A consumer toy brand wants a radio-controlled swimming shark with a lit head, for children of eight and over. They will use it in baths, pools and calm ponds. It must look like a shark from above the water, with fins and a tail that moves as it swims. It swims at the surface, turns on the spot and, if rolled over, comes back upright by itself. The head floods or stays dry as the maker sees fit, but the electronics must survive a season of daily use.

The brand has the toy made under contract and supplies the 2.4 GHz handset and the USB charger. The charger takes one 3.7 V lithium cell through a two-pole RCY plug of 2.5 mm pitch. Children lift the toy by whatever sticks out and shake the water off. The drive must stop when the toy leaves the water. Toy safety follows EN 71-1 and EN 62115: the cell is reached only with a tool, and its fasteners stay with the toy.

The maker is a general toy contractor. It has presswork, moulding of plastics and rubber, printing, machining, sheet and wire work, electronics assembly and foam conversion, and the usual catalogue suppliers.

| Target | Limit |
|---|---|
| Yearly volume | 100,000 |
| Length x width x height, tail straight | 400 x 160 x 125 mm at most |
| Mass, ready to swim | 260 g at most |
| Supply; power at full speed | 3.7 V; 5.1 W |
| Running time at full speed | 0.25 h |
| Speed | 2.5 km/h at least |
| Radio range at the surface | 15 m |
| Shaken by tail or side fin | 10 N |
| Sideways push on the dorsal fin | 20 N |
| Thumb on the on/off control | 30 N |
| Openings toward driven parts | 7 mm at most |

---

**What the numbers ask for**

At 3.7 V and 5.1 W the toy draws 1.4 A, so 0.25 h needs about 345 mAh. I take a 350 mAh pouch cell, 20 x 32 x 7.5 mm.

I aim for 205 g. Five times that weight is 10 N, which is the shaking load. The hard case is 10 N downward on the tail fin with the head held, because every hinge then carries the moment.

**Sealed head or flooded head**

| Option | Result at the limits |
|---|---|
| Whole head sealed | The section is about 23 cm²; over the rear 100 mm that is 230 cm³, and the snout adds over 50. To swim with its back awash it must weigh more than 260 g. The long shell seam must also stay tight. |
| Flooded head, small dry box | Only box, foam and plastic carry the toy. The seals are short. |

I flood the head through four gill slots a side. A dry box between the shells holds the board, with the cell's bay below it.

**Making it swim and turn**

| Option | Result |
|---|---|
| Driven tail | 1 N at the fin, 190 mm behind the first hinge, is 190 mN m. A 0.9 mN m motor needs about 210:1 and then beats at 0.9 Hz. With a 120 mm sweep at 2.5 km/h, frequency x sweep / speed is 0.16, too slow to push well. |
| One propeller and a rudder | The toy must move ahead to turn, and the rudder needs its own actuator and seal. |
| Two propellers | They steer by unequal thrust, also on the spot. |

I use two propellers at 21.5 mm each side of the centre line, and a passive tail. Whether it sways as the toy swims isn't shown yet; if it trails still in the tank, alternating thrust must be worked out.

| Each propeller | Needs | Has |
|---|---|---|
| Torque | 0.8 mN m for the blades + 0.1 for the seal | 0.9 mN m rated, 2 peak |
| Speed | 11,000 rpm | 11,000 rpm at 0.66 A |
| Bearings | about 0.3 N thrust | the motor's own bushes |

Pitch speed is 10 mm x 183 rev/s = 1.8 m/s. At 3 km/h (0.83 m/s) that leaves plenty of slip for thrust. There is no continuous torque in reserve, so a dry or tight seal costs speed. The propellers are of opposite hand.

Each motor sits in its own cemented cup with a greased lip seal. A slotted guard holds the cup under the pectoral fin. The ring behind is half guard and half fin. Two vanes cross it, and the widest gap is from vane to ring: 9.5 - 3.7 = 5.8 mm.

**A loose tail that can be lifted**

Six segments and a fin hang on seven vertical hinges. They swing 20° each way at the first, 18° at the next five and 30° at the fin. Each link has an upper and a lower tongue. With 10 N at 36.5 mm behind the last hinge, the forces per tongue are:

| Hinge | Moment / spacing | Force |
|---|---|---|
| First | 1,755 N mm / 50.7 mm | 35 N |
| Fourth | 965 / 27.5 | 35 N |
| Fifth | 715 / 16.3 | 44 N |
| Sixth | 525 / 10.1 | 52 N |
| Last | 365 / 5.6 | 65 N |

Snap pegs on springy tongues assemble fastest. A 7 x 1.2 mm tongue with its peg loaded 1.4 mm off its middle sees 29 MPa bending + 4 MPa pull at the first hinge. At the last it would see 54 + 8 MPa, beyond ABS's yield of some 40 MPa. So the first four hinges have 3 mm pegs in 3.3 mm holes, and the last three have thick eyes on 2.4 mm stainless pins. Snapping in bends a tongue by 1.2 mm over 11.5 mm: 1.5 x 1.2 x 1.2 / 11.5² = 1.6% strain; the fourth hinge's 1.35 mm tongue takes 1.8%.

The first hinge's upper hole is in a connecting frame. A key under the roof of the upper shell takes the pull from that frame.

**Floating the right way up**

Weight goes low: four 2 mm plates in the jaw and two 5 mm plates in the keel, about 43 g of stainless steel. Foam goes high: one float on the box lid, three blocks behind the box and four small pieces in the tail, about 45 cm³ in all. The tail has its own foam because its hinges are free; pins and fin would otherwise let it drop to one side and heel the toy.

**Keeping water from the electronics**

The box lid is cemented on after the plugs are mated. The cell's hatch is opened at every charge, so it gets a silicone gasket squeezed from 1.8 to 1.35 mm (25%) and four captive M2 screws in brass inserts. A snap-on belly cover hides it.

I reject a charging socket in the skin: it would be a second wet opening used at every charge. Instead a 60 mm flying lead brings the RCY socket out of the belly, where the cell's own plug is pulled from it and put on the charger.

The on/off switch is pushed through a silicone boot. Two contacts in the belly sense water and stop the motors in air.

**Leads, lamps and aerial**

Motor leads run through slots in the box's rim and are potted there. The lamp's leads pass a grommet. Four yellow LEDs at 11 mm pitch sit in a potted clear case under the forehead.

The aerial is a 31 mm quarter-wave wire in a closed mast that ends in the dorsal fin's root. No wire enters the tail.

**Materials and how each family is made**

| Pieces | Material | Process | What it asks of the shape |
|---|---|---|---|
| Shells, cover, cap, fins, guards, frame | ABS, amber | injection moulding | about 1.5 to 1.7 mm walls, 3 to 4 mm in the solid fins; 1° draft; slides for gills and eyes |
| Tail segments | ABS, amber | injection moulding | cored lengthwise, 1.6 down to 1.25 mm walls |
| Dry box, lids, lamp case | ABS, clear | injection moulding | flat sealing faces |
| Motor cups and caps, push rod | ABS, dark | injection moulding | drawn along their axes |
| Propellers | PP | injection moulding | twisted blades, plain bore |
| Gasket, boot, grommet | silicone | rubber moulding | parting clear of the sealing faces |
| Floats, cell pad | foam | die cutting | flat blanks, 2 mm corners |
| Ballast and keel plates | stainless steel 430 | stamping | plain outlines |
| Tail pins, water contacts | stainless steel 304 | cold heading | headed wire |
| Boards | FR4 | etched and reflowed | four sockets on the main board |

At 100,000 a year, moulds pay for every plastic piece. Motors, shaft seals, cell, connectors, switch, inserts and screws are bought.

**Putting it together, and service**

1. Fit inserts, contacts, boot, flying lead and board to the box. Stick the three rear foam blocks to the box's rear wall, one behind the other. Fix the lamp to the lid.
2. Seal the motors in their cups and press on the propellers.
3. Load the lower shell with ballast, pectoral fins, motors and guards.
4. Screw in the box and frame, mate the plugs, cement the lid, pot the motor leads and leak-test. Add the float.
5. Fit the dorsal fin and top cap to the upper shell, put it on, since it carries no wire, and drive four screws from below.
6. Glue the foam into segments 3 to 6. Snap on segments 1 to 4; pin segments 5, 6 and the fin.
7. Fit cell, hatch and belly cover, then trim in a tank.

The owner changes only the cell. A failed board is replaced with its box, lamp and motors, the price of a cemented seam and potted leads.

**Check against the brief**

| Target | Verdict |
|---|---|
| 100,000 a year | Met by the chosen processes; not costed |
| Size | Met: about 348 x 140 x 109 mm, against 400 x 160 x 125 mm |
| Mass | Met: 205 g is the aim; the estimate piece by piece is 228 g, still under the limit of 260 g |
| 3.7 V, 5.1 W | Missed narrowly: 2 x 0.66 A + about 0.07 A for lamps and radio, x 3.7 V, is 5.14 W; the controller must cap full throttle slightly lower |
| 0.25 h | Missed once the cell ages: 1.295 Wh / 5.14 W = 0.252 h when new, which leaves no allowance for ageing; a larger cell, and a bay to suit, must be chosen |
| 2.5 km/h | To be tested; estimate 3 km/h |
| 15 m range | To be tested; the aerial's tip is only just above water |
| 10 N on tail | To be tested: 33 MPa in the first tongues, and a peg may tilt out; its lift under load has to be worked out against the 1.2 mm catch, which must be deepened if short |
| 10 N on side fin | To be tested: 10 x 35.5 mm on a 31.9 x 3 mm root is 7 MPa, but its clamping is unproven |
| 20 N on dorsal fin | To be tested: 572 N mm over tabs 7.6 mm apart is only 1.3 MPa in the cement, but the slotted roof under the fin must hold too |
| 30 N on the control | To be tested: it passes through switch and board to two posts of the lid |
| 7 mm openings | Met: 5.8 mm |
| Cell behind a tool, fasteners kept | Met: four captive screws |
| Rest of EN 71-1 and EN 62115 | Not shown; samples must be tested to the clauses that apply |
| Stops in air; turns on the spot; tail sways; seals last a season | To be tested in the tank |
| Upright from any roll | To be tested; buoyancy reserve is estimated at only 5 to 9%, and the righting moment is still to be calculated through a full roll |

Two trade-offs and one open load remain. The propellers push below the centre of gravity, so the nose rises at full throttle, by an estimated 7°. A tail lying on its stops heels the toy by about 5°. Holding the toy on its side by the tail fin loads the last stop hardest, and that needs a stress sum at 10 N and a bend test; if the stop yields, segment 6 needs more than its 1.25 mm wall there.

design.py (build123d, millimetres) builds the pieces and their assembly, and ends with product, the parts list, where each made piece names the folder of its shop programs. Its other words: bodies: what moves as one, the first standing still; joins: how the copies of a body hold; joints: a tree, each at 0 in the pose drawn; holds_by: the pair that keeps a setting, or hand, or load; stops: copies that meet at the end of a range; cables: drawn only; order: each copy with the way it comes from, and how far; show: about six seconds of the product at work; in_place: wound, tied or threaded where it sits; yearly: how many are made in a year; spec: the ratings, loads, sizes and flows of such a product; drives: what moves each axis; balances: it walks, flies, swims or balances. Part 1 of 3:

FILE: design.py
"""Radio-controlled swimming shark: a flooded head with a dry box and two propeller pods, and a tail of seven loose links.

y runs aft from the snout, x to the shark's left, z up from the pods' undersides.
"""
from functools import cache
from itertools import accumulate
from math import atan2, cos, degrees, hypot, pi, radians, sin, tan

from build123d import *


# ---------------------------------------------------------------- sizes

WALL, THIN, DRAFT, GAP = 1.7, 1.5, 1, 0.2
PILOT, CLEAR, BOSS, SCREW_LENGTHS = 1.6, 2.3, 4.2, (5, 6, 8, 12)  # for 2 mm self-tapping screws
INSERT_D, INSERT_L, INSERT_BOSS = 3, 4, 5.2  # M2, for the hatch that is opened at every charge
HATCH_SCREW_L, HATCH_THREAD_L, HATCH_NECK = 8, 3.2, 1.4  # captive, waisted as in DIN 7964
SIDES = (1, -1)  # left, right

# Sections of the head: y, height of the crown, then x and z of back crease, shoulder, rim, bilge and belly edge.
HEAD = [
    (0, 50.2, (1, 50), (1.6, 49.3), (1.8, 47.5), (1.3, 46.8), (0.7, 46.4)),
    (3.5, 52.9, (3, 52.4), (5.1, 50.3), (5.7, 45.1), (4.6, 43.4), (2.6, 42.2)),
    (8, 56, (5, 55), (8.7, 50.9), (9.6, 42), (8, 39), (4.6, 36.8)),
    (14, 59.2, (6.7, 57.8), (12.6, 51.6), (13.6, 38.7), (10.8, 34.8), (6.2, 31.4)),
    (22, 62.1, (8.1, 60.5), (16.4, 53), (17.3, 34.3), (13.6, 29.6), (8, 25.2)),
    (31, 64.4, (9.1, 62.8), (18.7, 54.7), (19.7, 29.9), (15.6, 24.3), (9.6, 19.4)),
    (42, 66.6, (9.9, 65.1), (20.4, 56.1), (21.5, 24.5), (18.2, 19.3), (11.6, 14.2)),
    (54, 68.2, (10.6, 66.9), (21.5, 57.2), (22.7, 22.5), (20, 16.8), (12.7, 11.7)),
    (68, 68.9, (11.1, 67.8), (22.2, 57.7), (23.5, 22.5), (20.7, 16), (13, 11)),
    (84, 68.9, (11.4, 68.1), (22.6, 57.8), (24, 22.5), (21.1, 16), (13, 11)),
    (102, 68.6, (11.5, 68), (22.7, 57.4), (24.2, 22.5), (21.3, 16), (13, 11)),
    (122, 67.9, (11.2, 67.4), (22.5, 56.4), (24.1, 22.5), (21.2, 16), (13, 11)),
    (142, 66.9, (10.7, 66.4), (22, 55), (23.7, 22.5), (20.8, 16), (13, 11)),
    (164, 65.7, (10, 65.2), (21, 53.6), (22.8, 22.5), (20, 16), (13, 11)),
]
RIM_Z, BELLY_Z, JAW_SET_IN, SHOULDER_BEAD = 22.5, 11, 0.4, (1.6, 0.4)
RIM = [(-2, 48.9), (8, 42), (22, 34.3), (42, 24.5), (50, RIM_Z), (200, RIM_Z)]  # the seam of the shells, in y and z
MOUTH = [(28, 28), (31.5, 32.5), (33, 32.5), (41, 24), (41, 20), (28, 20)]
GILL = [(0.2, 43.5), (-1.7, 35), (0, 30), (2, 30), (1, 35), (1.3, 43.5)]
GILL_Y, GILL_PITCH, GILLS = 59.5, 8, 4
CHEEK_LINE, LINE_W, LINE_DEPTH = [(37.5, 29.3), (44, 30.5), (54.5, 31.5), (56, 25), (90, 25)], 0.7, 0.3  # from the mouth's corner to under the gills
CROWN_MARK = (59, 6.5, 68.1)  # a round flat sunk in the crown: y, diameter and z
EYE_AT, EYE_WAY, EYE_LOOKS = (14.2, 17, 52.3), (0.45, 0.88, 0.16), (0.76, -0.47, 0.45)
EYE_BASE, EYE_TOP, EYE_DEPTH, EYE_RISE, PUPIL = (13, 6.4), (8, 2.6), 1.6, 0.7, 1.4

# Four screws draw the shells together, through wells that lie clear of the pods; two hold box and frame on posts
FRONT_SCREW, REAR_SCREW, BOX_SCREW, MID_POST = (9, 27), (17, 138.5), (17, 123), (16, 103)
WELL_BORE, WELL_D, WELL_DRAFT, SPIGOT_D, SPIGOT_H, PILOT_L, FIN_PEG_D = 4.4, 6.8, 0.75, 3.9, 0.8, 8, 3
KEEL_X, STEP_Y, SHELF_Z, SHELF_END = 9.9, 93, 20.5, 127.3  # the belly narrows to a keel between the pods
WINDOW_X, WINDOW_Y = (14.5, 21.2), (93.3, 98.5)  # a motor's plug passes it, and it keeps the leads off the seam
GUIDES = [(20.7, 58), (21.7, 78)]  # tabs that line up the flanks

# Top cap and dorsal fin
CAP = [(4.7, 86.5), (11.2, 93), (11.2, 107.6), (7.6, 111.2)]
CAP_Z, CAP_H, CAP_BEVEL, CAP_LAND, CAP_COLLAR_Z = 69, 2.3, 1.6, 2.4, 62.6
HOOK_Y, HOOK_W, HOOK_T, HOOK_PLAY, BARB = 98.5, 5, 1.15, 0.15, 0.7
TURRET_Y, TURRET_BASE, TURRET_TOP, TURRET_Z, NOZZLE_D, NOZZLE_Z, VENT_D = 106, 6, 3.9, 74.8, 5.2, 76, 2
PLINTH_Y, PLINTH_Z, PLINTH_X, PLINTH_H, PLINTH_BEVEL = (111.4, 157.5), (68.7, 66.4), 7.3, 2.5, 1.9
DORSAL = [(65, 103, 157.6, 4.3), (77, 111.3, 154.6, 3.8), (88, 120, 151.8, 3), (96, 128.3, 149.7, 2.3),
          (103, 136.8, 147.9, 1.6), (107.3, 141.8, 146.8, 1.15), (109, 144, 146, 0.8)]  # z, leading y, trailing y, half thickness
DORSAL_CORE = [(63, 113, 154, 2.8), (76, 113.8, 151, 2.3), (89, 126, 145, 1.2), (96, 136.6, 139.6, 0.9)]
TAB_Y, TAB_X, TAB_H = (113.5, 140), (3.2, 4.4), 2.2
SNORKEL_Y, SNORKEL_D, SNORKEL_BORE, SNORKEL_Z = 138, 3.4, 1.4, (89, 105.5)

# Pectoral fins
WING = [(20, 91), (25, 93), (33, 96.5), (42.5, 100.5), (52.5, 106), (61, 114.5), (66.3, 123), (69.3, 131),
        (69.6, 134.8), (66, 135.6), (59, 134), (50, 131.7), (41, 130.5), (34, 130.3), (20, 130.3)]
WING_ROOT, WING_Z, WING_DROOP, WING_T, WING_EDGE, WING_BEVEL = 24.5, 21.5, 0.45, 3, 1, 1.7
PANEL, PANEL_H = [(20, 93.5), (25, 95.3), (37.6, 108.3), (47, 129.2), (20, 128.6)], 0.9
ROOT_X, ROOT_Y, ROOT_TOP, WEB_Y, FIN_SCREW, FIN_BOSS_Z = 10.4, (97.3, 129.2), 23.5, (128.8, 130.4), (14.3, 113), 26.5
GUARD_SCREW, GUARD_PEG, KEEL_SCREW, KEEL_BOSS_Z, PEG_D = (35, 118), (34, 109.5), (6, 104), 17.5, 1.8
MARKS = [(33.6, 117.7, 5.6, PANEL_H), (33.2, 109.6, 2.6, PANEL_H), (48.4, 126.7, 1.8, 0)]  # dimples: x, y, diameter, and the rise of their face

# Pods
POD_X, POD_Z, POD_R, POD_NOSE, POD_FULL, POD_END = 21.5, 11, 11, 95, 105.5, 134
SLOTS, SLOT_W, SLOT_Z = (103.5, 111.5, 116, 120.5), 2.8, 8.4
CRADLE_Y, PAD_Y, RIB, SKID_Y = 107.5, (109, 117), 1.2, 99
VANE_X, VANE_Y, VANE_T = 3.1, (131.2, 133.6), 1.2
MOTOR_Y, MOTOR_D, MOTOR_FLATS, MOTOR_L, SHAFT_D, SHAFT_L, BUSH_D = 123, 12, 10, 20, 1, 8, 4  # N30 can motor
SHAFT_LEAD = (0.15, 0.4)  # the plain shaft's end is tapered and polished, to pass the seal's lip
TERMINAL_X, TERMINAL_Z, TERMINAL_L = 2.2, 2.3, 1.5
CUP_WALL, CUP_PLAY, CUP_L, CUP_DRAFT, NECK_D, NECK_L, NOSE_L, DISH_DEPTH = 1.2, 0.3, 21.5, 0.5, 7, 4, 3, 1.8
SEAL_D, SEAL_L, SEAL_PLAY, SEAL_RIM, SEAL_LIP, SEAL_GRIP = 4, 2, 0.1, 0.6, 0.25, 0.05
PROP_PITCH, BLADES, BLADE_T, BLADE_EDGE, HUB_D, HUB_Y, HUB_L, BLADE_Y, PROP_BORE = 10, 3, 1, 0.35, 3.6, 4.4, 3.6, 6, 0.95
BLADE = [(1.2, 1.8), (3, 3.6), (4.8, 4.8), (6.2, 4.4), (7.1, 3.2), (7.5, 1.8)]  # radius and width

# Dry box, with the cell's bay under it and a sump for switch and water contacts
BOX = [(11, 32), (18.3, 50), (18.3, 97), (12.5, 97), (12.5, 126)]
BOX_Z, BOX_TOP, EAR_D, PROW_Y, PROW_Z = 30.5, 50, 6.6, 44, 37  # the floor steps up over the ballast
BAY_X, BAY_Y, BAY_RIM, BAY_SCREWS = 10.8, (46.8, 87.6), 22, [(15.2, 50.5), (15.2, 84.5)]
GASKET, SQUEEZED, GROOVE, NUB_D, LID_T = (1.4, 1.8), 1.35, (2, 0.9), 2.3, 1.6  # gasket and groove: width and height
TRAY_Y, TRAY_Z, RIM_T, TOWER_D, TOWER_TOP, CAPTIVE_HOLE, CAPTIVE_LAND = 50.5, 15.4, 2.3, 4.8, 23.7, 1.75, 1.2
SUMP_X, SUMP_Y, SUMP_Z = 7.5, (98, 125), 20
BUTTON_Y, BUTTON_Z, BUTTON_HOLE, BUTTON_TRAVEL, SWITCH_W, PLUNGER_W, PLUNGER_Z = 111, 8.4, 8, 2, 8.5, 2.5, 22.5
FLANGE_D, FLANGE_T, FLANGE_SQUEEZED, BOOT_NOSE, BOOT_WALL, FOLD_R, FOLD_H, ROD_D, ROD_HEAD = 11, 2, 1.6, 1, 0.7, (3.4, 2.5), 1.4, 3, 5.4
CONTACT, CONTACT_D, CONTACT_HEAD, CONTACT_L, CONTACT_Z = (3.5, 120.5), 2, 3.6, 13, 11.8
CELL, CELL_Y, CELL_PAD, CELL_PAD_AT = (20, 32, 7.5), 63.2, (8, 18, 7), (-5, 70)
LEAD_SOCKET, CELL_PLUG, CELL_PLUG_IN, RCY_PITCH, LEAD_SOCKET_AT = (6.8, 17, 3.9), (5.2, 14, 2.6), 8, 2.5, (5.6, 57.5)  # JST RCY
BOARD = [(14.5, 50), (14.5, 94), (9.6, 94), (9.6, 118)]
BOARD_Z, BOARD_T, BOARD_SCREWS = 36.5, 1, [(0, 54), (6.5, 96.5), (-6.5, 96.5)]
SOCKET, SOCKET_OFF, MATED_H, PIN_PITCH = (5.9, 4.5, 6), 0.55, 8, 2  # JST PH
MOTOR_SOCKET, LAMP_SOCKET, CELL_PADS, WATER_SOCKET, AERIAL_PAD = (11, 89), (0, 78), (0, 85), (0, 103), (0, 116)
LIP_Z, GLAND_AT, GLAND_D, GLAND_TOP, GROMMET = 47.5, (0, 85), 8, 52.5, (9, 9.6, 10.4)  # the grommet's barrel, bead and flange
WIRE_D, CELL_WIRE_D, CELL_CUP, CELL_CUP_H = 1, 1.2, (5, 3), 2.5
RESIN_X, RESIN_Y, RESIN_Z, RESIN_WALL, LID_EAR_Y = (12.5, 17.1), (97, 100.5), 46.3, 1.2, 105  # the pocket in which a motor's leads are potted
AERIAL_D, AERIAL_L, MAST_D, MAST_WALL, MAST_DRAFT = 0.8, 31, 4.1, 1, 3.5  # a quarter wave at 2.4 GHz
COVER = [(13.8, 43.7), (18.3, 49), (18.3, 86), (13.8, 90.8), (5, 90.8), (5, 95)]
LEDGE_Z, CATCH_Z, CLIP_W, COVER_POSTS = 16.8, 22, 8, (56, 84)
NAIL_LIP, NAIL_GAP, FUNNEL = 1.8, 4, (2.3, 6)  # behind the clip; the catch's lead-in, deep and high

# Trim: ballast lies low in jaw and keel and foam lies high, and the tail carries its own foam, so that the shark stays upright when its tail curls
BALLAST, BALLAST_T, BALLAST_AT, BALLAST_HOLE, BALLAST_Z, BALLAST_PLATES = [(11.4, 31.5), (16, 39), (16, 43.5)], 2, (7, 38), 2.5, 23, 4
KEEL_PLATE, KEEL_PLATE_T, KEEL_PLATE_R, KEEL_PLATES = [(7.5, 126), (7.5, 146)], 5, 2.5, 2
KEEL_RIB, KEEL_PLAY = (10, 1, 6.5), 0.4  # width, thickness and height of the rib at each end of these plates
FLOAT = [(6.5, 91.5), (6.5, 44), (14, 44), (17, 62), (17, 97), (13.3, 100), (13.3, 106), (16.5, 109), (16.5, 118), (14.5, 121), (14.5, 132)]
FLOAT_T, FLOAT_HOLE = 8, 8
REAR_FLOAT, REAR_FLOAT_T = [(12.5, 2), (12.5, 26)], 12  # x, and depth under the box's rim
REAR_FLOAT_RISES = (1.5, 3.5, 9.5)  # they step up under the connecting frame
TAIL_FLOAT, TAIL_FLOAT_T = [(4, 0), (7, 3), (7, 11), (5, 13)], 12  # x, and depth under the rib of a segment's back
TAIL_FLOAT_Y = {2: 4.5, 3: 8, 4: 2.5}  # the pivots that have one behind them, and how far behind
END_FLOAT, END_FLOAT_T, END_FLOAT_Y, END_PIVOT = [(5, 0), (5, 7.5)], 8, 2, 5
BLANK_R = 2  # corners of the die-cut pieces

# Lamp unit under the forehead
LEDS, LED_PITCH, LAMP_Y, LAMP_Z, LAMP_TILT = 4, 11, 47.5, 59, 7.5
LAMP_BOARD, LAMP_RESIN, LAMP_ROOM, LAMP_WALL, LAMP_SCREW, LAMP_LEAD_Y = (7.4, 40), 1.8, 2, 1.2, 25, 18.6
LAMP_EAR_X, LAMP_EAR_Z = 2.6, -1.4

# Tail. Sections at the seven pivots: x and z of back edge, shoulder, widest line, bilge and belly edge.
TAIL = [
    ((10, 65.5), (20, 55.5), (22.2, 34), (20.5, 18), (10, 11)),
    ((9.5, 63.5), (18.5, 54), (21.5, 32), (19.3, 19.5), (9, 13.5)),
    ((7.5, 61), (15.3, 53), (20, 30), (17, 23.5), (7.5, 20)),
    ((6.5, 58.5), (12, 52.5), (15.2, 34), (13, 29.5), (6.2, 26.5)),
    ((5.5, 56), (9.5, 51.5), (11.3, 40), (9.7, 36), (5.3, 32.5)),
    ((4.6, 54.2), (7.4, 51), (8.6, 45), (7.6, 40.5), (4.7, 37.3)),
    ((4, 52.6), (5.8, 50.3), (6.4, 46.5), (5.8, 42.8), (4.2, 40.2)),
]
FLARE = 0.7  # each segment starts this much wider than the one ahead ends
TAIL_Y, PITCH = 152, (29, 28, 22, 25, 19, 16)
SWING = (20, 18, 18, 18, 18, 18, 30)  # to each side
POSE = (3, 13, 13, 1, -10, -17, -28)
# Rear end of each link, from its pivot: overhang of back and belly, half width of that lip, x and y of the flank's edge.
LIPS = [(8.5, 5.5, 9.5, (21.5, -11)), (10, 6, 8.5, (18.5, -1.5)), (10, 5.5, 7, (15, -1)), (10, 5.5, 5.5, (11.5, 0)),
        (8, 5, 4.5, (9, 0)), (6, 4.5, 3.5, (7, -0.3)), (4.4, 4, 2.8, (5.5, -0.3))]
LINK_WALL = (1.6, 1.6, 1.5, 1.4, 1.3, 1.25)
TONGUE = [(7, 1.2), (7, 1.2), (7, 1.2), (7, 1.35), (6, 2), (5.6, 1.8), (6.8, 2.1)]  # width and thickness
PEGGED = 4  # so many pivots click together; the last three are too low for springy tongues, and have a pin right through
PEG, PEG_CATCH, PEG_LEAD, PEG_PLAY, END_PLAY, PEG_EDGE, SLIDE_DRAFT = 3, 1.2, 0.5, 0.3, 0.2, 0.15, 0.7
SPRING_L, SPRING_SLOT, RAMP = 11.5, 1.2, (2.4, 0.9)  # a tongue bends by 2 % as its peg goes over the ramp in the lip
PIN_D, PIN_L, PIN_HEAD, PIN_SUNK, PIN_LIP, PIN_PRESS, PIN_PLAY = 2.4, (22.5, 16, 11.5), (3.3, 0.75), 0.5, 2.2, 0.03, 0.2  # shanks
LUG_Z, LUG_X, LUG_Y, FRAME_Y = 62.2, 5.5, (146, 158), (127, 133)  # connecting frame
KEY_X, KEY_Y, KEY_PLAY = 2.2, (145.2, 147.6), 0.05  # a key under the roof takes the tail's pull from the frame
PELVIC, PELVIC_T, PELVIC_DROOP = [(17, 4), (21.5, 5.5), (25, 9), (28, 16.5), (26.8, 17.8), (14.5, 14)], 1.8, 0.6
FINLET = [(56, 12, 22, 1.2), (61, 16.4, 21.8, 0.9), (64.5, 19.8, 21.7, 0.65)]
FIN_LEAD = [(8.5, 52), (9.8, 62), (13, 71), (18.5, 78.5), (26.5, 85), (36.5, 91), (48.3, 96.5)]
FIN_TRAIL = [(50.6, 95.3), (48, 86), (46.5, 78.5), (39.5, 77.3), (38.4, 71), (40.3, 62.8), (37.8, 59.3), (33.8, 57.3),
             (34.2, 51.3), (31.6, 45), (33.6, 41), (43, 31.4), (43.2, 26.9), (48.8, 20), (57.2, 13)]
FIN_KEEL = [(55.6, 11.3), (47, 11.8), (36.3, 15.5), (25.5, 21.8), (16.3, 30.3), (9.5, 40)]
FIN_T, FIN_EDGE, FIN_BEVEL = 2.8, 1, 1.1
BULB = [(-4.7, 3.6, 46.3, 5.4), (0, 3.6, 46.3, 5.6), (3.5, 3.5, 46.3, 5.3), (8, 4.1, 46.4, 6), (14, 3.7, 47.2, 6), (19, 2.5, 48.4, 4.2), (22.5, 0.6, 49.5, 1.2)]  # y, half width, z, half height
BULB_CORE = [(-6, 2.2, 44.5, 48.2), (6, 2.05, 44.6, 48.1), (17.5, 1.2, 45.3, 47.95)]  # y, half width, floor and ceiling
CHEEK_Z = (43.2, 49.4)  # two cheeks, tied together over and under the hollow, reach into the last segment and end the fin's swing

# ---------------------------------------------------------------- tools of the designer


def both(*places):
    """Each place on the left, and its twin on the right."""
    return [(side * x, y) for x, y in places for side in SIDES]


def mirrored(half):
    """The closed outline that a half makes with its mirror image."""
    return [*half, *[(-x, y) for x, y in half[::-1]]]


def oblong(x0, x1, y0, y1):
    return [(x0, y0), (x1, y0), (x1, y1), (x0, y1)]


def square(w):
    return oblong(-w / 2, w / 2, -w / 2, w / 2)


def turned(point, angle):
    a = radians(angle)
    return point[0] * cos(a) - point[1] * sin(a), point[0] * sin(a) + point[1] * cos(a)


def between(a, b, share):
    return tuple(u + (v - u) * share for u, v in zip(a, b))


def shifted(a, b, distance):
    """The line through a and b, moved to its left: its normal and its distance from the origin."""
    length = hypot(b[0] - a[0], b[1] - a[1])
    nx, ny = (a[1] - b[1]) / length, (b[0] - a[0]) / length
    return nx, ny, nx * a[0] + ny * a[1] + distance


def crossing(one, other):
    (a, b, c), (d, e, f) = one, other
    return (c * e - b * f) / (a * e - b * d), (a * f - c * d) / (a * e - b * d)


def inset(outline, distance):
    """The outline moved inward all round."""
    sides = list(zip(outline, [*outline[1:], outline[0]]))
    way = 1 if sum(a[0] * b[1] - b[0] * a[1] for a, b in sides) > 0 else -1
    lines = [shifted(a, b, way * distance) for a, b in sides]
    return [crossing(lines[k - 1], lines[k]) for k in range(len(lines))]


def stripe(line, width):
    """The outline of a band that follows an open line."""
    banks = []
    for distance in (width / 2, -width / 2):
        lines = [shifted(a, b, distance) for a, b in zip(line, line[1:])]
        ends = [(p[0] + nx * distance, p[1] + ny * distance) for p, (nx, ny, _) in ((line[0], lines[0]), (line[-1], lines[-1]))]
        banks.append([ends[0], *map(crossing, lines, lines[1:]), ends[1]])
    return banks[0] + banks[1][::-1]


def prism(outline, z0, z1, draft=DRAFT, corner=0):
    """An outline at z0, drawn up or down to z1; it narrows by the draft on the way."""
    with BuildPart() as body:
        with BuildSketch(Plane.XY.offset(z0)) as plan:
            Polygon(*outline, align=None)
            if corner:
                fillet(plan.vertices(), corner)
        extrude(amount=z1 - z0, taper=draft)
    return body.part


def across(profile, x0, x1):
    """A side view, in y and z, drawn from x0 to x1."""
    with BuildPart() as body:
        with BuildSketch(Plane.YZ.offset(x0)):
            Polygon(*profile, align=None)
        extrude(amount=x1 - x0)
    return body.part


def post(at, z0, z1, d, draft=DRAFT):
    """A boss or core pin, d across at z0; it narrows by the draft toward z1."""
    foot, height = Plane((*at, z0), x_dir=(1, 0, 0), z_dir=(0, 0, z1 - z0)), abs(z1 - z0)
    if not draft:
        return Solid.make_cylinder(d / 2, height, foot)
    return Solid.make_cone(d / 2, d / 2 - height * tan(radians(draft)), height, foot)


def boss(at, face, root, d=BOSS):
    """A boss that is d across at its face and grows toward its root."""
    return post(at, face, root, d, -DRAFT)


def pilot(at, face, floor):
    """The cored hole for a self-tapping screw, with its lead-in."""
    lead = 0.3 if floor > face else -0.3
    return post(at, face, floor, PILOT + 0.05, 0.5) + post(at, face - lead, face + lead, PILOT + 0.9, 38)


def facets(*rings):
    """A body with straight edges through rings of points."""
    return Solid.make_loft([Wire.make_polygon(ring) for ring in rings], ruled=True)


def frustum(foot, z0, top, z1):
    return facets([(*p, z0) for p in foot], [(*p, z1) for p in top])


def left_and_right(shape):
    return [shape, shape.mirror(Plane.YZ)]


# ---------------------------------------------------------------- skin of the head


def head_corners(row, upper):
    """Half a section, anticlockwise: from the rim up to the crown, or from the keel out to the rim."""
    y, crown, crease, shoulder, rim, bilge, edge = row
    return [rim, shoulder, crease, (0, crown)] if upper else [(0, edge[1]), edge, bilge, (rim[0] - JAW_SET_IN, rim[1])]


def head_section(k, upper, depth):
    """Section k of a shell, depth under the skin. Its flanks run on past the rim."""
    before, after = HEAD[max(k - 1, 0)], HEAD[min(k + 1, len(HEAD) - 1)]
    here, fore, aft = (head_corners(row, upper) for row in (HEAD[k], before, after))
    lines = []
    for i in range(3):
        nx, nz, _ = shifted(here[i], here[i + 1], 0)
        (x0, z0), (x1, z1) = (between(c[i], c[i + 1], 0.5) for c in (fore, aft))
        slope = (nx * (x1 - x0) + nz * (z1 - z0)) / (after[0] - before[0])
        lines.append(shifted(here[i], here[i + 1], depth * hypot(1, slope)))
    y, past = HEAD[k][0], 3 + depth
    first, second = crossing(lines[0], lines[1]), crossing(lines[1], lines[2])
    if not upper:
        top = crossing(lines[2], (0, 1, here[3][1] + past))
        return Wire.make_polygon([(x, y, z) for x, z in mirrored([first, second, top])])
    foot, crown = crossing(lines[0], (0, 1, here[0][1] - past)), crossing(lines[2], (1, 0, 0))
    flank = [second, first, foot]
    if not depth:
        width, rise = (size * min(first[0] / 12, 1) for size in SHOULDER_BEAD)
        root, crest = (between(first, second, share * width / hypot(second[0] - first[0], second[1] - first[1])) for share in (1, 0.45))
        flank[1:1] = [root, (crest[0], crest[1] + rise)]
    points = [(x, y, z) for x, z in mirrored(flank)]
    return Wire([*map(Edge.make_line, points, points[1:]), Edge.make_three_point_arc(points[-1], (0, y, crown[1]), points[0])])


@cache
def head_body(upper, depth=0):
    """All that lies deeper than depth under the upper or the lower skin."""
    return Solid.make_loft([head_section(k, upper, depth) for k in range(bool(depth), len(HEAD))])


def past_rim(z, lift=0):
    """All between the seam of the shells and the height z."""
    return across([*[(y, h + lift) for y, h in RIM], (RIM[-1][0], z), (RIM[0][0], z)], -60, 60)


def eye():
    """The left eye: a six-sided mound on the shoulder crease, with a round pupil at its front."""
    way = Vector(EYE_WAY).normalized()
    frame = Plane(EYE_AT, x_dir=way, z_dir=Vector(EYE_LOOKS) - way * way.dot(Vector(EYE_LOOKS))).location
    base, top = ([(l / 2, 0), (l / 4, w / 2), (-l / 3, w / 2), (-l / 2, 0), (-l / 3, -w / 2), (l / 4, -w / 2)] for l, w in (EYE_BASE, EYE_TOP))
    return frame * (frustum(base, -EYE_DEPTH, top, EYE_RISE) + Pos(-EYE_TOP[0] / 2 + 0.4, 0, 0) * Solid.make_sphere(PUPIL))


def on_back(outline, rise):
    """Points of a plan, rise above the sloping seat of the dorsal fin."""
    slope = (PLINTH_Z[1] - PLINTH_Z[0]) / (PLINTH_Y[1] - PLINTH_Y[0])
    return [(x, y, PLINTH_Z[0] + slope * (y - PLINTH_Y[0]) + rise) for x, y in outline]


def on_wing(outline, rise):
    """Points of a plan, rise above the middle plane of the left pectoral fin."""
    return [(x, y, WING_Z - WING_DROOP * (x - WING_ROOT) + rise) for x, y in outline]


def foil(z, lead, trail, half):
    """A level section of an upright fin: a narrow flat in front, a bevel, and a curved side to a blunt rear edge."""
    chord, edge = trail - lead, min(0.6, 0.6 * half)
    side = [(edge, lead), (0.75 * half, lead + 0.11 * chord), (half, lead + 0.4 * chord), (max(0.42 * half, edge), trail)]
    p = [(x, y, z) for x, y in mirrored(side)]
    arcs = [Edge.make_three_point_arc(*p[1:4]), Edge.make_three_point_arc(*p[4:7])]
    return Wire([Edge.make_line(p[0], p[1]), arcs[0], Edge.make_line(p[3], p[4]), arcs[1], Edge.make_line(p[6], p[7]), Edge.make_line(p[7], p[0])])


# ---------------------------------------------------------------- skin and hinges of the tail


def link_corners(k, y):
    """Half the section of segment k, y behind its front pivot."""
    front = [(x + FLARE * (0 < i < 4), z) for i, (x, z) in enumerate(TAIL[k])]
    return [between(a, b, y / PITCH[k]) for a, b in zip(front, TAIL[k + 1])]


def link_body(k, depth=0):
    """All of segment k that lies deeper than depth under its skin, with both ends left long."""
    ends = (-8 - depth, PITCH[k] + LIPS[k + 1][0] + 1 + depth)
    return facets(*[[(x, y, z) for x, z in inset(mirrored(link_corners(k, y)), depth)] for y in ends])


def lip(j, overhang):
    """Plan of the rear edge at pivot j, from the lip's corner outward."""
    *_, half, (x, y) = LIPS[j]
    return [(half, overhang - half / 8), (x, y), (x * 3, y * 3)]


def lip_reach(j, overhang):
    """Radius that the lip's corner sweeps about pivot j, with some play."""
    return hypot(*lip(j, overhang)[0]) + GAP


def lip_levels(j):
    """Heights and the lip's overhang there: longest on the back, shortest at the widest line."""
    top, wide, low = (TAIL[j][i][1] for i in (0, 2, 4))
    back, belly = LIPS[j][:2]
    return [(top + 3, back + 0.2), (wide - 1, belly - 0.8), (low - 4, belly + 0.1)]


def lip_end(j, z):
    """How far the middle of the lip at pivot j overhangs it, at that height."""
    top, wide, low = lip_levels(j)
    far = top if z > wide[0] else low
    return between(wide, far, (z - wide[0]) / (far[0] - wide[0]))[1]


def behind(j):
    """All that lies behind the rear edge of the link ahead of pivot j."""
    rings = []
    for z, overhang in lip_levels(j):
        half = lip(j, overhang)
        p = [(x, y, z) for x, y in mirrored([*half, (half[-1][0], 50)])]
        rings.append(Wire([*map(Edge.make_line, p, p[1:]), Edge.make_three_point_arc(p[-1], (0, overhang, z), p[0])]))
    return Solid.make_loft(rings, ruled=True)


def ahead(j):
    """All that the link ahead sweeps as pivot j swings; what is left of the next link is its stop."""
    rings, circles = [], []
    for z, overhang in lip_levels(j):
        half = [turned(p, SWING[j]) for p in lip(j, overhang)]
        rings.append([(x, y, z) for x, y in mirrored([*half, (half[-1][0], -50)])])
        circles.append(Wire.make_circle(lip_reach(j, overhang), Plane((0, 0, z), x_dir=(0, -1, 0), z_dir=(0, 0, 1))))
    return facets(*rings) + Solid.make_loft(circles, ruled=True) if j else facets(*rings)


@cache
def seat(j, way):
    """Height of the face round the upper (way 1) or lower (-1) hole of pivot j, on which the tongue runs."""
    if j == 0:
        return LUG_Z if way > 0 else BELLY_Z + WALL
    if j >= PEGGED and way > 0:
        return TAIL[j][0][1] - PIN_LIP
    skin = link_corners(j - 1, PITCH[j - 1] + LIPS[j][way < 0])[0 if way > 0 else 4][1]
    return way * round(min(way * skin - LINK_WALL[j - 1], way * tongue_faces(j - 1, way)[1] - 0.6), 1)


def tongue_faces(j, way):
    """Heights of the outer and inner face of a tongue at pivot j."""
    outer = seat(j, way) - way * END_PLAY
    return outer, outer - way * TONGUE[j][1]


def pocketed(j, way):
    """Whether this seat of pivot j lies further out than the inner face of the rib that runs up to it."""
    return way * seat(j, way) > way * tongue_faces(j - 1, way)[1]


def tongue(j, way, length):
    """A tongue, with its peg if it has one. With a length it runs on under the skin as a rib, and ends as the seat of the next pivot."""
    r, slope, (outer, inner) = TONGUE[j][0] / 2, tan(radians(SLIDE_DRAFT)), tongue_faces(j, way)
    root = lip_reach(j, LIPS[j][way < 0]) + 0.3
    side, end = [(-r, inner), (-r, outer), (root, outer), (root, inner - way * slope * (root + r))], root
    if length:
        pad, face, end = length - TONGUE[j + 1][0] / 2 - 0.5, seat(j + 1, way), length + LIPS[j + 1][way < 0]
        step = [(end + 1, face - way * slope), (pad, face + way * slope * (end - pad)), (pad - 1, inner - way * slope * (pad - 1 + r))]
        plain = [(end + 1, inner - way * slope * (end + 1 + r))]
        side[1:] = [(-r, outer + way * 5), (end + 1, outer + way * 5), *(plain if pocketed(j + 1, way) else step)]
    with BuildPart() as body:
        with BuildSketch():
            Circle(r)
            Polygon(*mirrored([(r, 0), (r + slope * (end + 1), end + 1)]), align=None)
        extrude(amount=80)
        add(across(side, -10, 10), mode=Mode.INTERSECT)
        if j < PEGGED:  # the peg is square to the tongue in front as well, under a short lead-in
            rise = END_PLAY + PEG_CATCH
            with BuildSketch(Plane.XZ):
                peg = [(0, -0.5), (PEG / 2, -0.5), (PEG / 2, rise - PEG_EDGE), (PEG / 2 - PEG_EDGE, rise), (0, rise)]
                Polygon(*[(x, outer + way * h) for x, h in peg], align=None)
            revolve()
            lead = [(-PEG / 2 - PEG_LEAD, rise - 1.7 * PEG_LEAD), (-PEG / 2 + 3 * PEG_LEAD, rise + 1.1 * PEG_LEAD), (-PEG, 3)]
            add(across([(y, outer + way * h) for y, h in lead], -PEG, PEG), mode=Mode.SUBTRACT)
    return body.part


def spring_room(j):
    """What frees the lower tongue of a pegged pivot from the belly: a relief under it that runs out in a ramp, and a slot on each side."""
    r, slope, (outer, inner) = TONGUE[j][0] / 2, tan(radians(SLIDE_DRAFT)), tongue_faces(j, -1)
    plan = mirrored([(r + SPRING_SLOT + 0.3, 0), (r + SPRING_SLOT + 0.1, SPRING_L + 2)])
    under = across([(PEG, outer), (SPRING_L, outer), (SPRING_L + 2, outer - 2), (SPRING_L + 2, outer - 6), (PEG, outer - 6)], -9, 9)
    slots = across(oblong(PEG, SPRING_L, outer - 1, inner + 2), -9, 9) - prism(mirrored([(r, 0), (r + slope * 20, 20)]), 0, 80, 0)
    return (under + slots) & prism(plan, 0, 80, 0)


def ramp(j, way, end):
    """The groove that leads a peg of pivot j in, under a lip that ends at y = end."""
    (length, depth), face, half = RAMP, seat(j, way), PEG / 2 + PEG_PLAY
    stations = [(end - 1.25 * length, -0.25 * depth, half), (end + 0.5 * length, 1.5 * depth, half + 0.6)]
    return facets(*[[(x, y, z) for x, z in oblong(-w, w, face - way * 0.5, face + way * h)] for y, h, w in stations])


def seat_pocket(j):
    """The room for the thick upper tongue of a pinned pivot, open to the rear."""
    half, slope, front = TONGUE[j - 1][0] / 2 + 0.4, tan(radians(SLIDE_DRAFT)), -TONGUE[j][0] / 2 - 0.5
    low, high = tongue_faces(j - 1, 1)[1] - 1, seat(j, 1)
    return facets(*[[(x, y, z) for x, z in inset(oblong(-half, half, low, high), -slope * y)] for y in (front, LIPS[j][0] + 1)])


def rear_rooms(j):
    """What pivot j takes from the inside of the link ahead."""
    if j < PEGGED:
        return [ramp(j, way, lip_end(j, seat(j, way))) for way in SIDES]
    return [seat_pocket(j)] if pocketed(j, 1) else []


def pin_seat(j):
    """Height at which the head of the pin of pivot j bears."""
    return TAIL[j][0][1] - PIN_SUNK


def pivot_hole(j, way, y, skin):
    """A hole of pivot j in a skin at that height: countersunk for a peg; for a pin, tight under its head and a slip fit below."""
    face = seat(j, way) - way * 0.3
    if j < PEGGED:
        d = PEG + PEG_PLAY
        return post((0, y), face, skin + way * 2, d, -DRAFT) + post((0, y), skin - way * 0.6, skin + way * 0.8, d - 0.2, -40)
    if way < 0:
        return post((0, y), face, skin - 2, PIN_D + PIN_PLAY / 2, 0)
    return post((0, y), face, skin, PIN_D - PIN_PRESS, 0) + post((0, y), pin_seat(j), skin + 2, PIN_HEAD[0] + PIN_PLAY, -3)


def pin_eye(j, way):
    """The hole in a tongue that runs on the pin of pivot j."""
    outer, inner = tongue_faces(j, way)
    return post((0, 0), inner - way * 0.2, outer + way * 0.5, PIN_D + PIN_PLAY, 0) + post((0, 0), outer - way * 0.2, outer + way * 0.5, PIN_D + PIN_PLAY, -30)


def on_flank(k, outline, rise):
    """Points of a plan, rise above the plane that droops outward from the left widest line of segment k."""
    return [(x, y, (wide := link_corners(k, y)[2])[1] - PELVIC_DROOP * (x - wide[0]) + rise) for x, y in outline]


def segment(k, fins=()):
    """A faceted ring with two tongues in front and two holes behind."""
    length = PITCH[k]
    tongues = [tongue(k, way, length) for way in SIDES]
    with BuildPart() as ring:
        add([link_body(k), *fins])
        add(link_body(k, LINK_WALL[k]).cut(*tongues), mode=Mode.SUBTRACT)
        add([ahead(k), Pos(0, length) * behind(k + 1)], mode=Mode.SUBTRACT)
        add([tongue(k, way, 0) for way in SIDES])
        add(spring_room(k) if k < PEGGED else [pin_eye(k, way) for way in SIDES], mode=Mode.SUBTRACT)
        add([Pos(0, length) * room for room in rear_rooms(k + 1)] + [pivot_hole(k + 1, way, length, TAIL[k + 1][0 if way > 0 else 4][1]) for way in SIDES], mode=Mode.SUBTRACT)
    return ring.part


def make_segment_1():
    return segment(0)


def make_segment_2():
    return segment(1)


def make_segment_3():
    """With the two pelvic fins."""
    face = inset(PELVIC, 0.5)
    fin = facets(on_flank(2, face, -PELVIC_T / 2), on_flank(2, PELVIC, -0.35), on_flank(2, PELVIC, 0.35), on_flank(2, face, PELVIC_T / 2))
    return segment(2, left_and_right(fin))


def make_segment_4():
    """With the small second dorsal fin."""
    return segment(3, [Solid.make_loft([foil(*row) for row in FINLET])])


def make_segment_5():
    return segment(4)


def make_segment_6():
    return segment(5)


def fin_outline(x, margin):
    points = [(x, y, z) for y, z in inset([*FIN_LEAD, *FIN_TRAIL, *FIN_KEEL], margin)]
    lead, trail, keel = points[:len(FIN_LEAD)], points[len(FIN_LEAD) - 1:1 - len(FIN_KEEL)], points[-len(FIN_KEEL):]
    return Wire([Edge.make_spline(lead), *map(Edge.make_line, trail, trail[1:]), Edge.make_spline(keel), Edge.make_line(keel[-1], lead[0])])


def bulb_core():
    """The hollow of the tail fin's bulb, open between the cheeks."""
    return facets(*[[(x, y, z) for x, z in oblong(-half, half, floor, ceiling)] for y, half, floor, ceiling in BULB_CORE])


def make_tail_fin():
    with BuildPart() as fin:
        levels = [(-FIN_T / 2, FIN_BEVEL), (-FIN_EDGE / 2, 0), (FIN_EDGE / 2, 0), (FIN_T / 2, FIN_BEVEL)]
        add(Solid.make_loft([fin_outline(*level) for level in levels], ruled=True))
        ovals = [Wire([Edge.make_ellipse(high, half, Plane((0, y, z), x_dir=(0, 0, 1), z_dir=(0, 1, 0)))]) for y, half, z, high in BULB]
        add(Solid.make_loft(ovals))
        for way, cheek in zip(SIDES, CHEEK_Z[::-1]):  # the bulb's nose is the hinge's knuckle: two flat eyes, joined by the cheeks
            outer = tongue_faces(6, way)[0]
            add(across(oblong(-9, lip_reach(6, LIPS[6][way < 0]), outer, outer + way * 9), -9, 9), mode=Mode.SUBTRACT)
            add(across(oblong(-9, 0, cheek, cheek + way * 9), -9, 9) - post((0, 0), 30, 60, TONGUE[6][0], 0), mode=Mode.SUBTRACT)
        add([bulb_core(), *[pin_eye(6, way) for way in SIDES]], mode=Mode.SUBTRACT)
    return fin.part


def tail_pin(length):
    """A headed stainless pin, knurled under the head, where it is pressed into the upper lip."""
    r, (head, height) = PIN_D / 2, PIN_HEAD
    with BuildPart() as pin:
        with BuildSketch(Plane.XZ):
            Polygon((0, -length), (r - 0.3, -length), (r, 0.5 - length), (r, 0), (head / 2, 0), (head / 2, height - 0.3), (head / 2 - 0.4, height), (0, height), align=None)
        revolve()
    return pin.part


def make_long_tail_pin():
    return tail_pin(PIN_L[0])


def make_middle_tail_pin():
    return tail_pin(PIN_L[1])


def make_short_tail_pin():
    return tail_pin(PIN_L[2])


# ---------------------------------------------------------------- shells of the head

SHELL_SCREWS, BOX_EARS = both(FRONT_SCREW, REAR_SCREW), both(FRONT_SCREW, BOX_SCREW)
WELL_TOP, KEEL_FLOOR = BOX_TOP - WALL, BELLY_Z + WALL
LAMP = Pos(0, LAMP_Y, LAMP_Z) * Rot(LAMP_TILT, 0, 0)
LAMP_EARS = [(LAMP * Pos(0, way * LAMP_SCREW, LAMP_EAR_Z)).position for way in SIDES]  # middles of their undersides
CAP_HOLE = inset(mirrored(CAP), CAP_LAND)
PLINTH = oblong(-PLINTH_X, PLINTH_X, *PLINTH_Y)
LID_TOP = BOX_TOP + THIN
MAST_TOP = BOARD_Z + BOARD_T + AERIAL_L + 0.5 + MAST_WALL


def gills():
    return [across([(GILL_Y + k * GILL_PITCH + y, z) for y, z in GILL], 18, 26) for k in range(GILLS)]


def cap_hole():
    return prism(CAP_HOLE, CAP_COLLAR_Z - 1, CAP_Z + 1, -0.5)


def dorsal_slot():
    return prism(inset(oblong(-TAB_X[1], TAB_X[1], *TAB_Y), -0.05), 64, 71, 0)


def root_notch():
    """Room in the flanks for the fins' root plates."""
    return prism(oblong(-40, 40, ROOT_Y[0] - GAP, ROOT_Y[1] + GAP), ROOT_TOP, SHELF_Z, -DRAFT)


def frame_key(play=0, foot=LUG_Z):
    return prism(inset(oblong(-KEY_X, KEY_X, *KEY_Y), -play), foot, LUG_Z + 4, -DRAFT)


def make_upper_shell():
    seats = [(at, z) for place, z in ((FRONT_SCREW, BOX_TOP), (REAR_SCREW, WELL_TOP), (MID_POST, LID_TOP)) for at in both(place)]
    with BuildPart() as room:
        add(head_body(True, WALL))
        add([boss(at, z, 72) for at, z in seats], mode=Mode.SUBTRACT)  # four take screws, and two hold the box's lid down
        add(prism(inset(CAP_HOLE, -1.4), CAP_COLLAR_Z, CAP_Z, -DRAFT), mode=Mode.SUBTRACT)  # collar for the cap's hooks
        ribs = [prism(oblong(x - 0.5, x + 0.5, TAB_Y[0], BOX[-1][1] - 1), LID_TOP + FLOAT_T - 0.5, 70, -0.7) for x in (-8, 8)]
        add(ribs, mode=Mode.SUBTRACT)  # they hold the float down
        add(frame_key(), mode=Mode.SUBTRACT)
    with BuildPart() as shell:
        add(head_body(True))
        add([prism(mirrored(CAP), CAP_Z, CAP_Z - 2, -2), facets(on_back(PLINTH, 0), on_back(inset(PLINTH, -0.05), -1.2))])
        add(left_and_right(eye()))
        add(room.part, mode=Mode.SUBTRACT)
        add([past_rim(0), Pos(0, TAIL_Y) * behind(0), across(MOUTH, -30, 30)], mode=Mode.SUBTRACT)
        add([slot for gill in gills() for slot in left_and_right(gill)], mode=Mode.SUBTRACT)
        add(left_and_right(across(stripe(CHEEK_LINE, LINE_W), 15, 26) - head_body(True, LINE_DEPTH)), mode=Mode.SUBTRACT)
        add([cap_hole(), dorsal_slot(), root_notch(), post((0, CROWN_MARK[0]), CROWN_MARK[2], CAP_Z + 1, CROWN_MARK[1], -20)], mode=Mode.SUBTRACT)
        add([pilot(at, z, z + PILOT_L) for at, z in seats], mode=Mode.SUBTRACT)
    return shell.part


def pod_recess(margin=0):
    """What the left pod takes from the belly."""
    x, y, z = KEEL_X - margin, STEP_Y - margin, SHELF_Z - WALL + margin
    return prism(oblong(x, 40, y, 190), z, 5, -DRAFT)


def ring_notch():
    """What the left propeller's ring takes from the shelf over the pod."""
    return prism(oblong(KEEL_X, 40, SHELF_END, 190), SHELF_Z + 1, 5, -DRAFT)


def fin_seat():
    """The step in the rim on which the fins' roots lie."""
    return prism(oblong(-40, 40, WINDOW_Y[0], 190), SHELF_Z, 30, -DRAFT)


def cover_hole(margin=0):
    return prism(inset(mirrored(COVER), margin), BELLY_Z - 1, CATCH_Z + 0.3, 0.5)


def lead_window():
    return prism(oblong(*WINDOW_X, *WINDOW_Y), 15, 25, 0, 1)


def well(at, margin=0):
    """The room for a screw's head and the driver; under the box's screws it only hollows the post."""
    top = WELL_TOP - (PILOT_L if at in both(BOX_SCREW) else WALL)
    return post(at, top + margin, 8, WELL_BORE + 2 * margin, -WELL_DRAFT)


def catch():
    """The bridge on which the belly cover's clip catches, before its underside is cored."""
    (half, y), (deep, high) = COVER[-1], FUNNEL
    side = [(y - 0.3, BELLY_Z + 1), (y - 0.1, CATCH_Z), (y + 1.4, CATCH_Z), (y + deep + 1.1, CATCH_Z - high), (y + deep + 1.2, BELLY_Z + 1)]
    return across(side, -9, 9) & prism(oblong(-half - 1.3, half + 1.3, 80, 110), CATCH_Z, BELLY_Z, -DRAFT)


def nail_room():
    """The notch for a fingernail behind the cover's lip, and over it the funnel that leads the clip's tip to its catch."""
    (half, y), (deep, high) = COVER[-1], FUNNEL
    end = y + NAIL_LIP + NAIL_GAP
    side = [(y - 1, 0), (y - 1, CATCH_Z - 0.7), (y - 0.1, CATCH_Z - 0.7), (y + deep - 0.1, CATCH_Z - high), (end + 1, CATCH_Z - high), (end + 1, 0)]
    return across(side, -9, 9) & prism(oblong(-half - 0.1, half + 0.1, y - 2, end), BELLY_Z - 1, CATCH_Z, 0.5)


def capsule_top(y):
    """Height of the flat on top of a motor cup."""
    return POD_Z + MOTOR_FLATS / 2 + CUP_PLAY + CUP_WALL - (y - MOTOR_Y + CUP_L) * tan(radians(CUP_DRAFT))


def make_lower_shell():
    front, (x, y) = COVER[0][1], REAR_SCREW
    with BuildPart() as room:
        add(head_body(False, WALL))
        add(left_and_right(pod_recess(WALL)), mode=Mode.SUBTRACT)
        add([boss(at, BALLAST_Z, BELLY_Z) for at in both(BALLAST_AT)] + [boss(at, KEEL_BOSS_Z, BELLY_Z) for at in both(KEEL_SCREW)], mode=Mode.SUBTRACT)
        add(boss((0, BUTTON_Y), SUMP_Z - FLANGE_SQUEEZED, BELLY_Z, BUTTON_HOLE + 2.6), mode=Mode.SUBTRACT)  # it clamps the boot's flange
        add(prism(oblong(-5, 5, front - 3, front + 1), LEDGE_Z, BELLY_Z, -DRAFT), mode=Mode.SUBTRACT)  # ledge for the cover's tongue
        (width, thickness, height), ((_, fore), (_, aft)) = KEEL_RIB, KEEL_PLATE
        ribs = [oblong(-width / 2, width / 2, at, at + thickness) for at in (fore - KEEL_PLAY - thickness, aft + KEEL_PLAY)]
        add([prism(rib, KEEL_FLOOR + height, BELLY_Z, -0.7) for rib in ribs], mode=Mode.SUBTRACT)  # pocket for the keel plates
    with BuildPart() as shell:
        add(head_body(False))
        add([room.part, past_rim(70), *left_and_right(pod_recess())], mode=Mode.SUBTRACT)
        add(fin_seat(), mode=Mode.SUBTRACT)
        add(left_and_right(ring_notch()) + left_and_right(lead_window()), mode=Mode.SUBTRACT)
        add([Pos(0, TAIL_Y) * behind(0), cover_hole()], mode=Mode.SUBTRACT)
        add(catch())
        add(nail_room(), mode=Mode.SUBTRACT)
        add([boss_ & head_body(False, WALL / 2) for boss_ in (post(at, WELL_TOP, 15, WELL_D, -WELL_DRAFT) for at in both(FRONT_SCREW))])
        add([post(at, WELL_TOP, z, WELL_D, -WELL_DRAFT) for place, z in ((FRONT_SCREW, 29), (BOX_SCREW, SHELF_Z - 0.5)) for at in both(place)])
        add([post(at, WELL_TOP, WELL_TOP + SPIGOT_H, SPIGOT_D, 5) for at in BOX_EARS])
        add([post(at, SHELF_Z, ROOT_TOP, FIN_PEG_D, 3) for at in both(MID_POST)])
        bracket = prism(oblong(KEEL_X - 1, x, y - WELL_D / 2, y + WELL_D / 2), SHELF_Z - WALL, SHELF_Z, 0)  # behind the propeller, above its wash
        gusset = facets(*[[(u, y + v, z) for u, v in oblong(KEEL_X - 1, KEEL_X + reach, -w, w)] for z, reach, w in ((BELLY_Z + 0.5, 0.1, 0.55), (SHELF_Z - WALL, 4.2, 0.7))])
        add(left_and_right(post(REAR_SCREW, WELL_TOP + SPIGOT_H, SHELF_Z - WALL, WELL_D, -WELL_DRAFT) + bracket + gusset))
        guides = [prism(oblong(x - 2, x, y - 0.55, y + 0.55), RIM_Z + 3, BELLY_Z, -0.7) & head_body(False, WALL / 2) for x, y in GUIDES]
        add([tab for guide in guides for tab in left_and_right(guide)])
        add([prism(oblong(x - 1.6, x + 1.6, y, y + RIB), capsule_top(y), SHELF_Z - 1, -DRAFT) for x, y in both(*[(POD_X - 1, y) for y in PAD_Y])])
        add([well(at) for at in SHELL_SCREWS + both(BOX_SCREW)], mode=Mode.SUBTRACT)
        add([post(at, 15, BOX_TOP + 1, CLEAR, 0) for at in SHELL_SCREWS + both(FIN_SCREW)], mode=Mode.SUBTRACT)
        add([post(at, WELL_TOP, BOX_TOP, BOSS + GAP, -20) for at in both(REAR_SCREW)], mode=Mode.SUBTRACT)  # they centre the upper shell's bosses
        add([pilot(at, WELL_TOP + SPIGOT_H, WELL_TOP - PILOT_L + WALL) for at in both(BOX_SCREW)], mode=Mode.SUBTRACT)
        add([pilot(at, BALLAST_Z, BALLAST_Z - 4.6) for at in both(BALLAST_AT)] + [pilot(at, BELLY_Z, KEEL_BOSS_Z - 1.3) for at in both(KEEL_SCREW)], mode=Mode.SUBTRACT)
        add([post((0, BUTTON_Y), SUMP_Z, 10, BUTTON_HOLE - 0.3, -DRAFT), pivot_hole(0, -1, TAIL_Y, BELLY_Z), Pos(0, TAIL_Y) * rear_rooms(0)[1]], mode=Mode.SUBTRACT)
        add([post(at, 14, 10, BOSS + 0.7, -DRAFT) for at in both(CONTACT)], mode=Mode.SUBTRACT)
    return shell.part

def make_belly_cover():
    """Hooked in at the front and clicked shut at the rear, where a lip stands out over a notch for the fingernail"""
    front, rear, half = COVER[0][1] + GAP, COVER[-1][1] - GAP - 0.1, CLIP_W / 2
    with BuildPart() as cover:
        add(head_body(False) & cover_hole(GAP))
        add(head_body(False, WALL), mode=Mode.SUBTRACT)
        hook = [(front + 0.1, 14.4), (front + 0.1, LEDGE_Z), (front - 2.2, LEDGE_Z), (front - 2.2, LEDGE_Z + 1.2), (front + 1.3, LEDGE_Z + 1.2), (front + 1.5, 14)]
        tip = rear + GAP + BARB  # the barb's underside is a ramp of 45 degrees, which lets go at about 8 N
        clip = [(rear - 0.05, 12), (rear - 0.05, CATCH_Z - 0.25), (tip, CATCH_Z + BARB), (tip, CATCH_Z + BARB + 0.3),
                (rear - 0.55, CATCH_Z + 4), (rear - 1.05, CATCH_Z + 4), (rear - 1.3, 12)]
        for profile in (hook, clip):
            add(across(profile, -half - 1, half + 1) & prism(oblong(-half, half, 30, 110), 11.5, CATCH_Z + 5))
        end = COVER[-1][1] + NAIL_LIP
        add(across([(rear - 1, BELLY_Z + 0.1), (end, BELLY_Z + 0.1), (end, BELLY_Z + 1.2), (rear - 1, BELLY_Z + 1.5)], -half - 0.5, half + 0.5))
        add([prism(oblong(-4, 4, y - 0.5, y + 0.5), TRAY_Z - play, z, -DRAFT) for y, z, play in zip(COVER_POSTS, (12.5, 12), (0.3, 0))])
    return cover.part


def make_top_cap():
    """Eight-sided, with a turret whose nozzle lets the air out of the flooded head."""
    top, rear, side = CAP_Z + CAP_H, CAP[-1][1], CAP_HOLE[1][0] - 0.1
    turret = lambda half, limit: [(x, min(TURRET_Y + y, limit)) for x, y in mirrored([(0.42 * half, -half), (half, -0.42 * half), (half, 0.42 * half), (0.42 * half, half)])]
    with BuildPart() as cap:
        add(facets(*[[(*p, z) for p in inset(mirrored(CAP), margin)] for z, margin in ((CAP_Z, 0), (CAP_Z + 1.1, 0.1), (top, CAP_BEVEL))]))
        add(frustum(turret(TURRET_BASE + 0.6, rear - 0.2), top - 1.3, turret(TURRET_TOP, rear), TURRET_Z))
        add(post((0, TURRET_Y), TURRET_Z, NOZZLE_Z, NOZZLE_D, 12))
        slots = prism(oblong(-20, 20, HOOK_Y - HOOK_W / 2 - 1.2, HOOK_Y + HOOK_W / 2 + 1.2), CAP_Z, CAP_Z - 2, -DRAFT)
        add(prism(inset(CAP_HOLE, 0.15), CAP_Z, CAP_Z - 1.5, 3) - slots)
        add(prism(inset(CAP_HOLE, 0.1 + HOOK_T), CAP_Z - 2, top - 1.4, 2), mode=Mode.SUBTRACT)
        add([post((0, TURRET_Y - 0.9), CAP_Z, TURRET_Z - 1.3, 5.4, 8), post((0, TURRET_Y), top, NOZZLE_Z, VENT_D, -DRAFT),
             post((0, TURRET_Y), NOZZLE_Z - 0.6, NOZZLE_Z + 0.1, VENT_D - 0.2, -50)], mode=Mode.SUBTRACT)
        with BuildSketch(Plane.XZ.offset(-HOOK_Y)):  # two snap hooks
            catch = CAP_COLLAR_Z - HOOK_PLAY
            hook = [(side, CAP_Z + 0.5), (side, catch), (side + 0.1 + BARB, catch), (side + 0.1 + BARB, catch - 0.4),
                    (side - 0.2, catch - 2.2), (side - HOOK_T + 0.15, catch - 2.2), (side - HOOK_T, CAP_Z + 0.5)]
            for way in SIDES:
                Polygon(*[(way * x, z) for x, z in hook], align=None)
        extrude(amount=HOOK_W / 2, both=True)
    return cap.part


def dorsal_core():
    rings = [[(x, y, z) for x, y in mirrored([(0.5 * half, lead), (half, lead + 0.25 * (trail - lead)), (0.85 * half, lead + 0.6 * (trail - lead)), (0.3 + 0.2 * half, trail)])] for z, lead, trail, half in DORSAL_CORE]
    return facets(*rings)


def mast_room():
    return post(AERIAL_PAD, MAST_TOP + 0.4, DORSAL_CORE[0][0], MAST_D + 2 * GAP, -MAST_DRAFT)


def make_dorsal_fin():
    """Hollow, on a bevelled plinth; the aerial's mast ends in its root, and the tube on its leading edge lets the air out."""
    with BuildPart() as fin:
        add(Solid.make_loft([foil(*row) for row in DORSAL]))
        add(facets(on_back(oblong(-9, 9, PLINTH_Y[0] + 0.1, 165), 1), on_back(oblong(-9, 9, PLINTH_Y[0] + 1, 165), 50)), mode=Mode.INTERSECT)
        crest = oblong(PLINTH_BEVEL - PLINTH_X, PLINTH_X - PLINTH_BEVEL, PLINTH_Y[0] + 0.3, PLINTH_Y[1] - 0.5)
        add(facets(on_back(PLINTH, 0), on_back(inset(PLINTH, 0.02), 0.6), on_back(crest, PLINTH_H)))
        add(post((0, SNORKEL_Y), SNORKEL_Z[1], SNORKEL_Z[0], SNORKEL_D, -0.7))
        tab = oblong(*TAB_X, *TAB_Y)
        add(left_and_right(facets(on_back(tab, 0), on_back(inset(tab, 0.04), -TAB_H))))
        add([dorsal_core(), mast_room(), post((0, SNORKEL_Y), DORSAL_CORE[-1][0], SNORKEL_Z[1], SNORKEL_BORE, -0.5)], mode=Mode.SUBTRACT)
    return fin.part


def frame_profile(rise):
    """Side view of the connecting frame's underside, or of a line that much above it."""
    lean = rise * 0.4
    return [(BOX_SCREW[1] - 10, BOX_TOP + rise), (FRAME_Y[1] - lean, BOX_TOP + rise), (LUG_Y[0] - lean, LUG_Z + rise), (LUG_Y[1] + 10, LUG_Z + rise)]


def make_connecting_frame():
    """It carries the upper hole of the first tail hinge"""
    x, y = BOX_SCREW
    plan = [(x - 3.6, FRAME_Y[0]), (x - 3.6, y - 3), (x + 3, y - 3), (x + 3, FRAME_Y[0] + 2), (LUG_X + 3, FRAME_Y[1] + 3), (LUG_X, LUG_Y[0]), (LUG_X, LUG_Y[1])]
    with BuildPart() as frame:
        add(across(frame_profile(0) + frame_profile(LID_T)[::-1], -25, 25))
        add(prism(mirrored(plan), BOX_TOP - 1, LUG_Z + 3, 0, 1.2), mode=Mode.INTERSECT)
        web = across([(FRAME_Y[1] - 1, BOX_TOP + 0.3), (FRAME_Y[1] + 3, BOX_TOP + 0.3), (LUG_Y[0] + 1, LUG_Z - 2), (LUG_Y[0] + 1.1, LUG_Z + 0.5), (LUG_Y[0] - 0.4, LUG_Z + 0.5)], 0, 8)
        add(left_and_right(web & prism(oblong(3.4, 4.4, 120, 160), BOX_TOP, LUG_Z + 2, -0.7)))
        add([post(at, BOX_TOP - 1, LID_TOP + 1, CLEAR, 0) for at in both(BOX_SCREW)], mode=Mode.SUBTRACT)
        add([pivot_hole(0, 1, TAIL_Y, LUG_Z + LID_T + 0.3), ramp(0, 1, LUG_Y[1]), frame_key(KEY_PLAY, LUG_Z - 1.5)], mode=Mode.SUBTRACT)
    return frame.part


# ---------------------------------------------------------------- fins and pods


def wing_outline(margin, rise):
    p = on_wing(inset(WING, margin), rise)
    return Wire([Edge.make_spline(p[:-1]), Edge.make_line(p[-2], p[-1]), Edge.make_line(p[-1], p[0])])


def duct(radius, y0, y1):
    return Solid.make_cylinder(radius, y1 - y0, Plane((POD_X, y0, POD_Z), x_dir=(0, 0, -1), z_dir=(0, 1, 0)))


def fin_rear(z):
    """y of the drafted rear face of the web between fin and propeller ring."""
    return WEB_Y[1] + (RIM_Z - z) * tan(radians(DRAFT))


def vanes(way):
    """The upper (way 1) or lower (-1) halves of two vanes that keep fingers from the left propeller"""
    (front, rear), half = VANE_Y, VANE_T / 2
    section = mirrored([(0.25, front), (half, front + 0.6), (half, rear - 0.8), (0.25, rear)])
    root = [(1.5 * x, y + 0.1 * (1 if y > front + 1 else -1)) for x, y in section]
    reach = ((POD_R - THIN) ** 2 - (VANE_X - VANE_T) ** 2) ** 0.5 + 0.1
    return [Pos(POD_X + side * VANE_X, 0) * frustum(section, POD_Z + way * 0.1, root, POD_Z + way * reach) for side in SIDES]
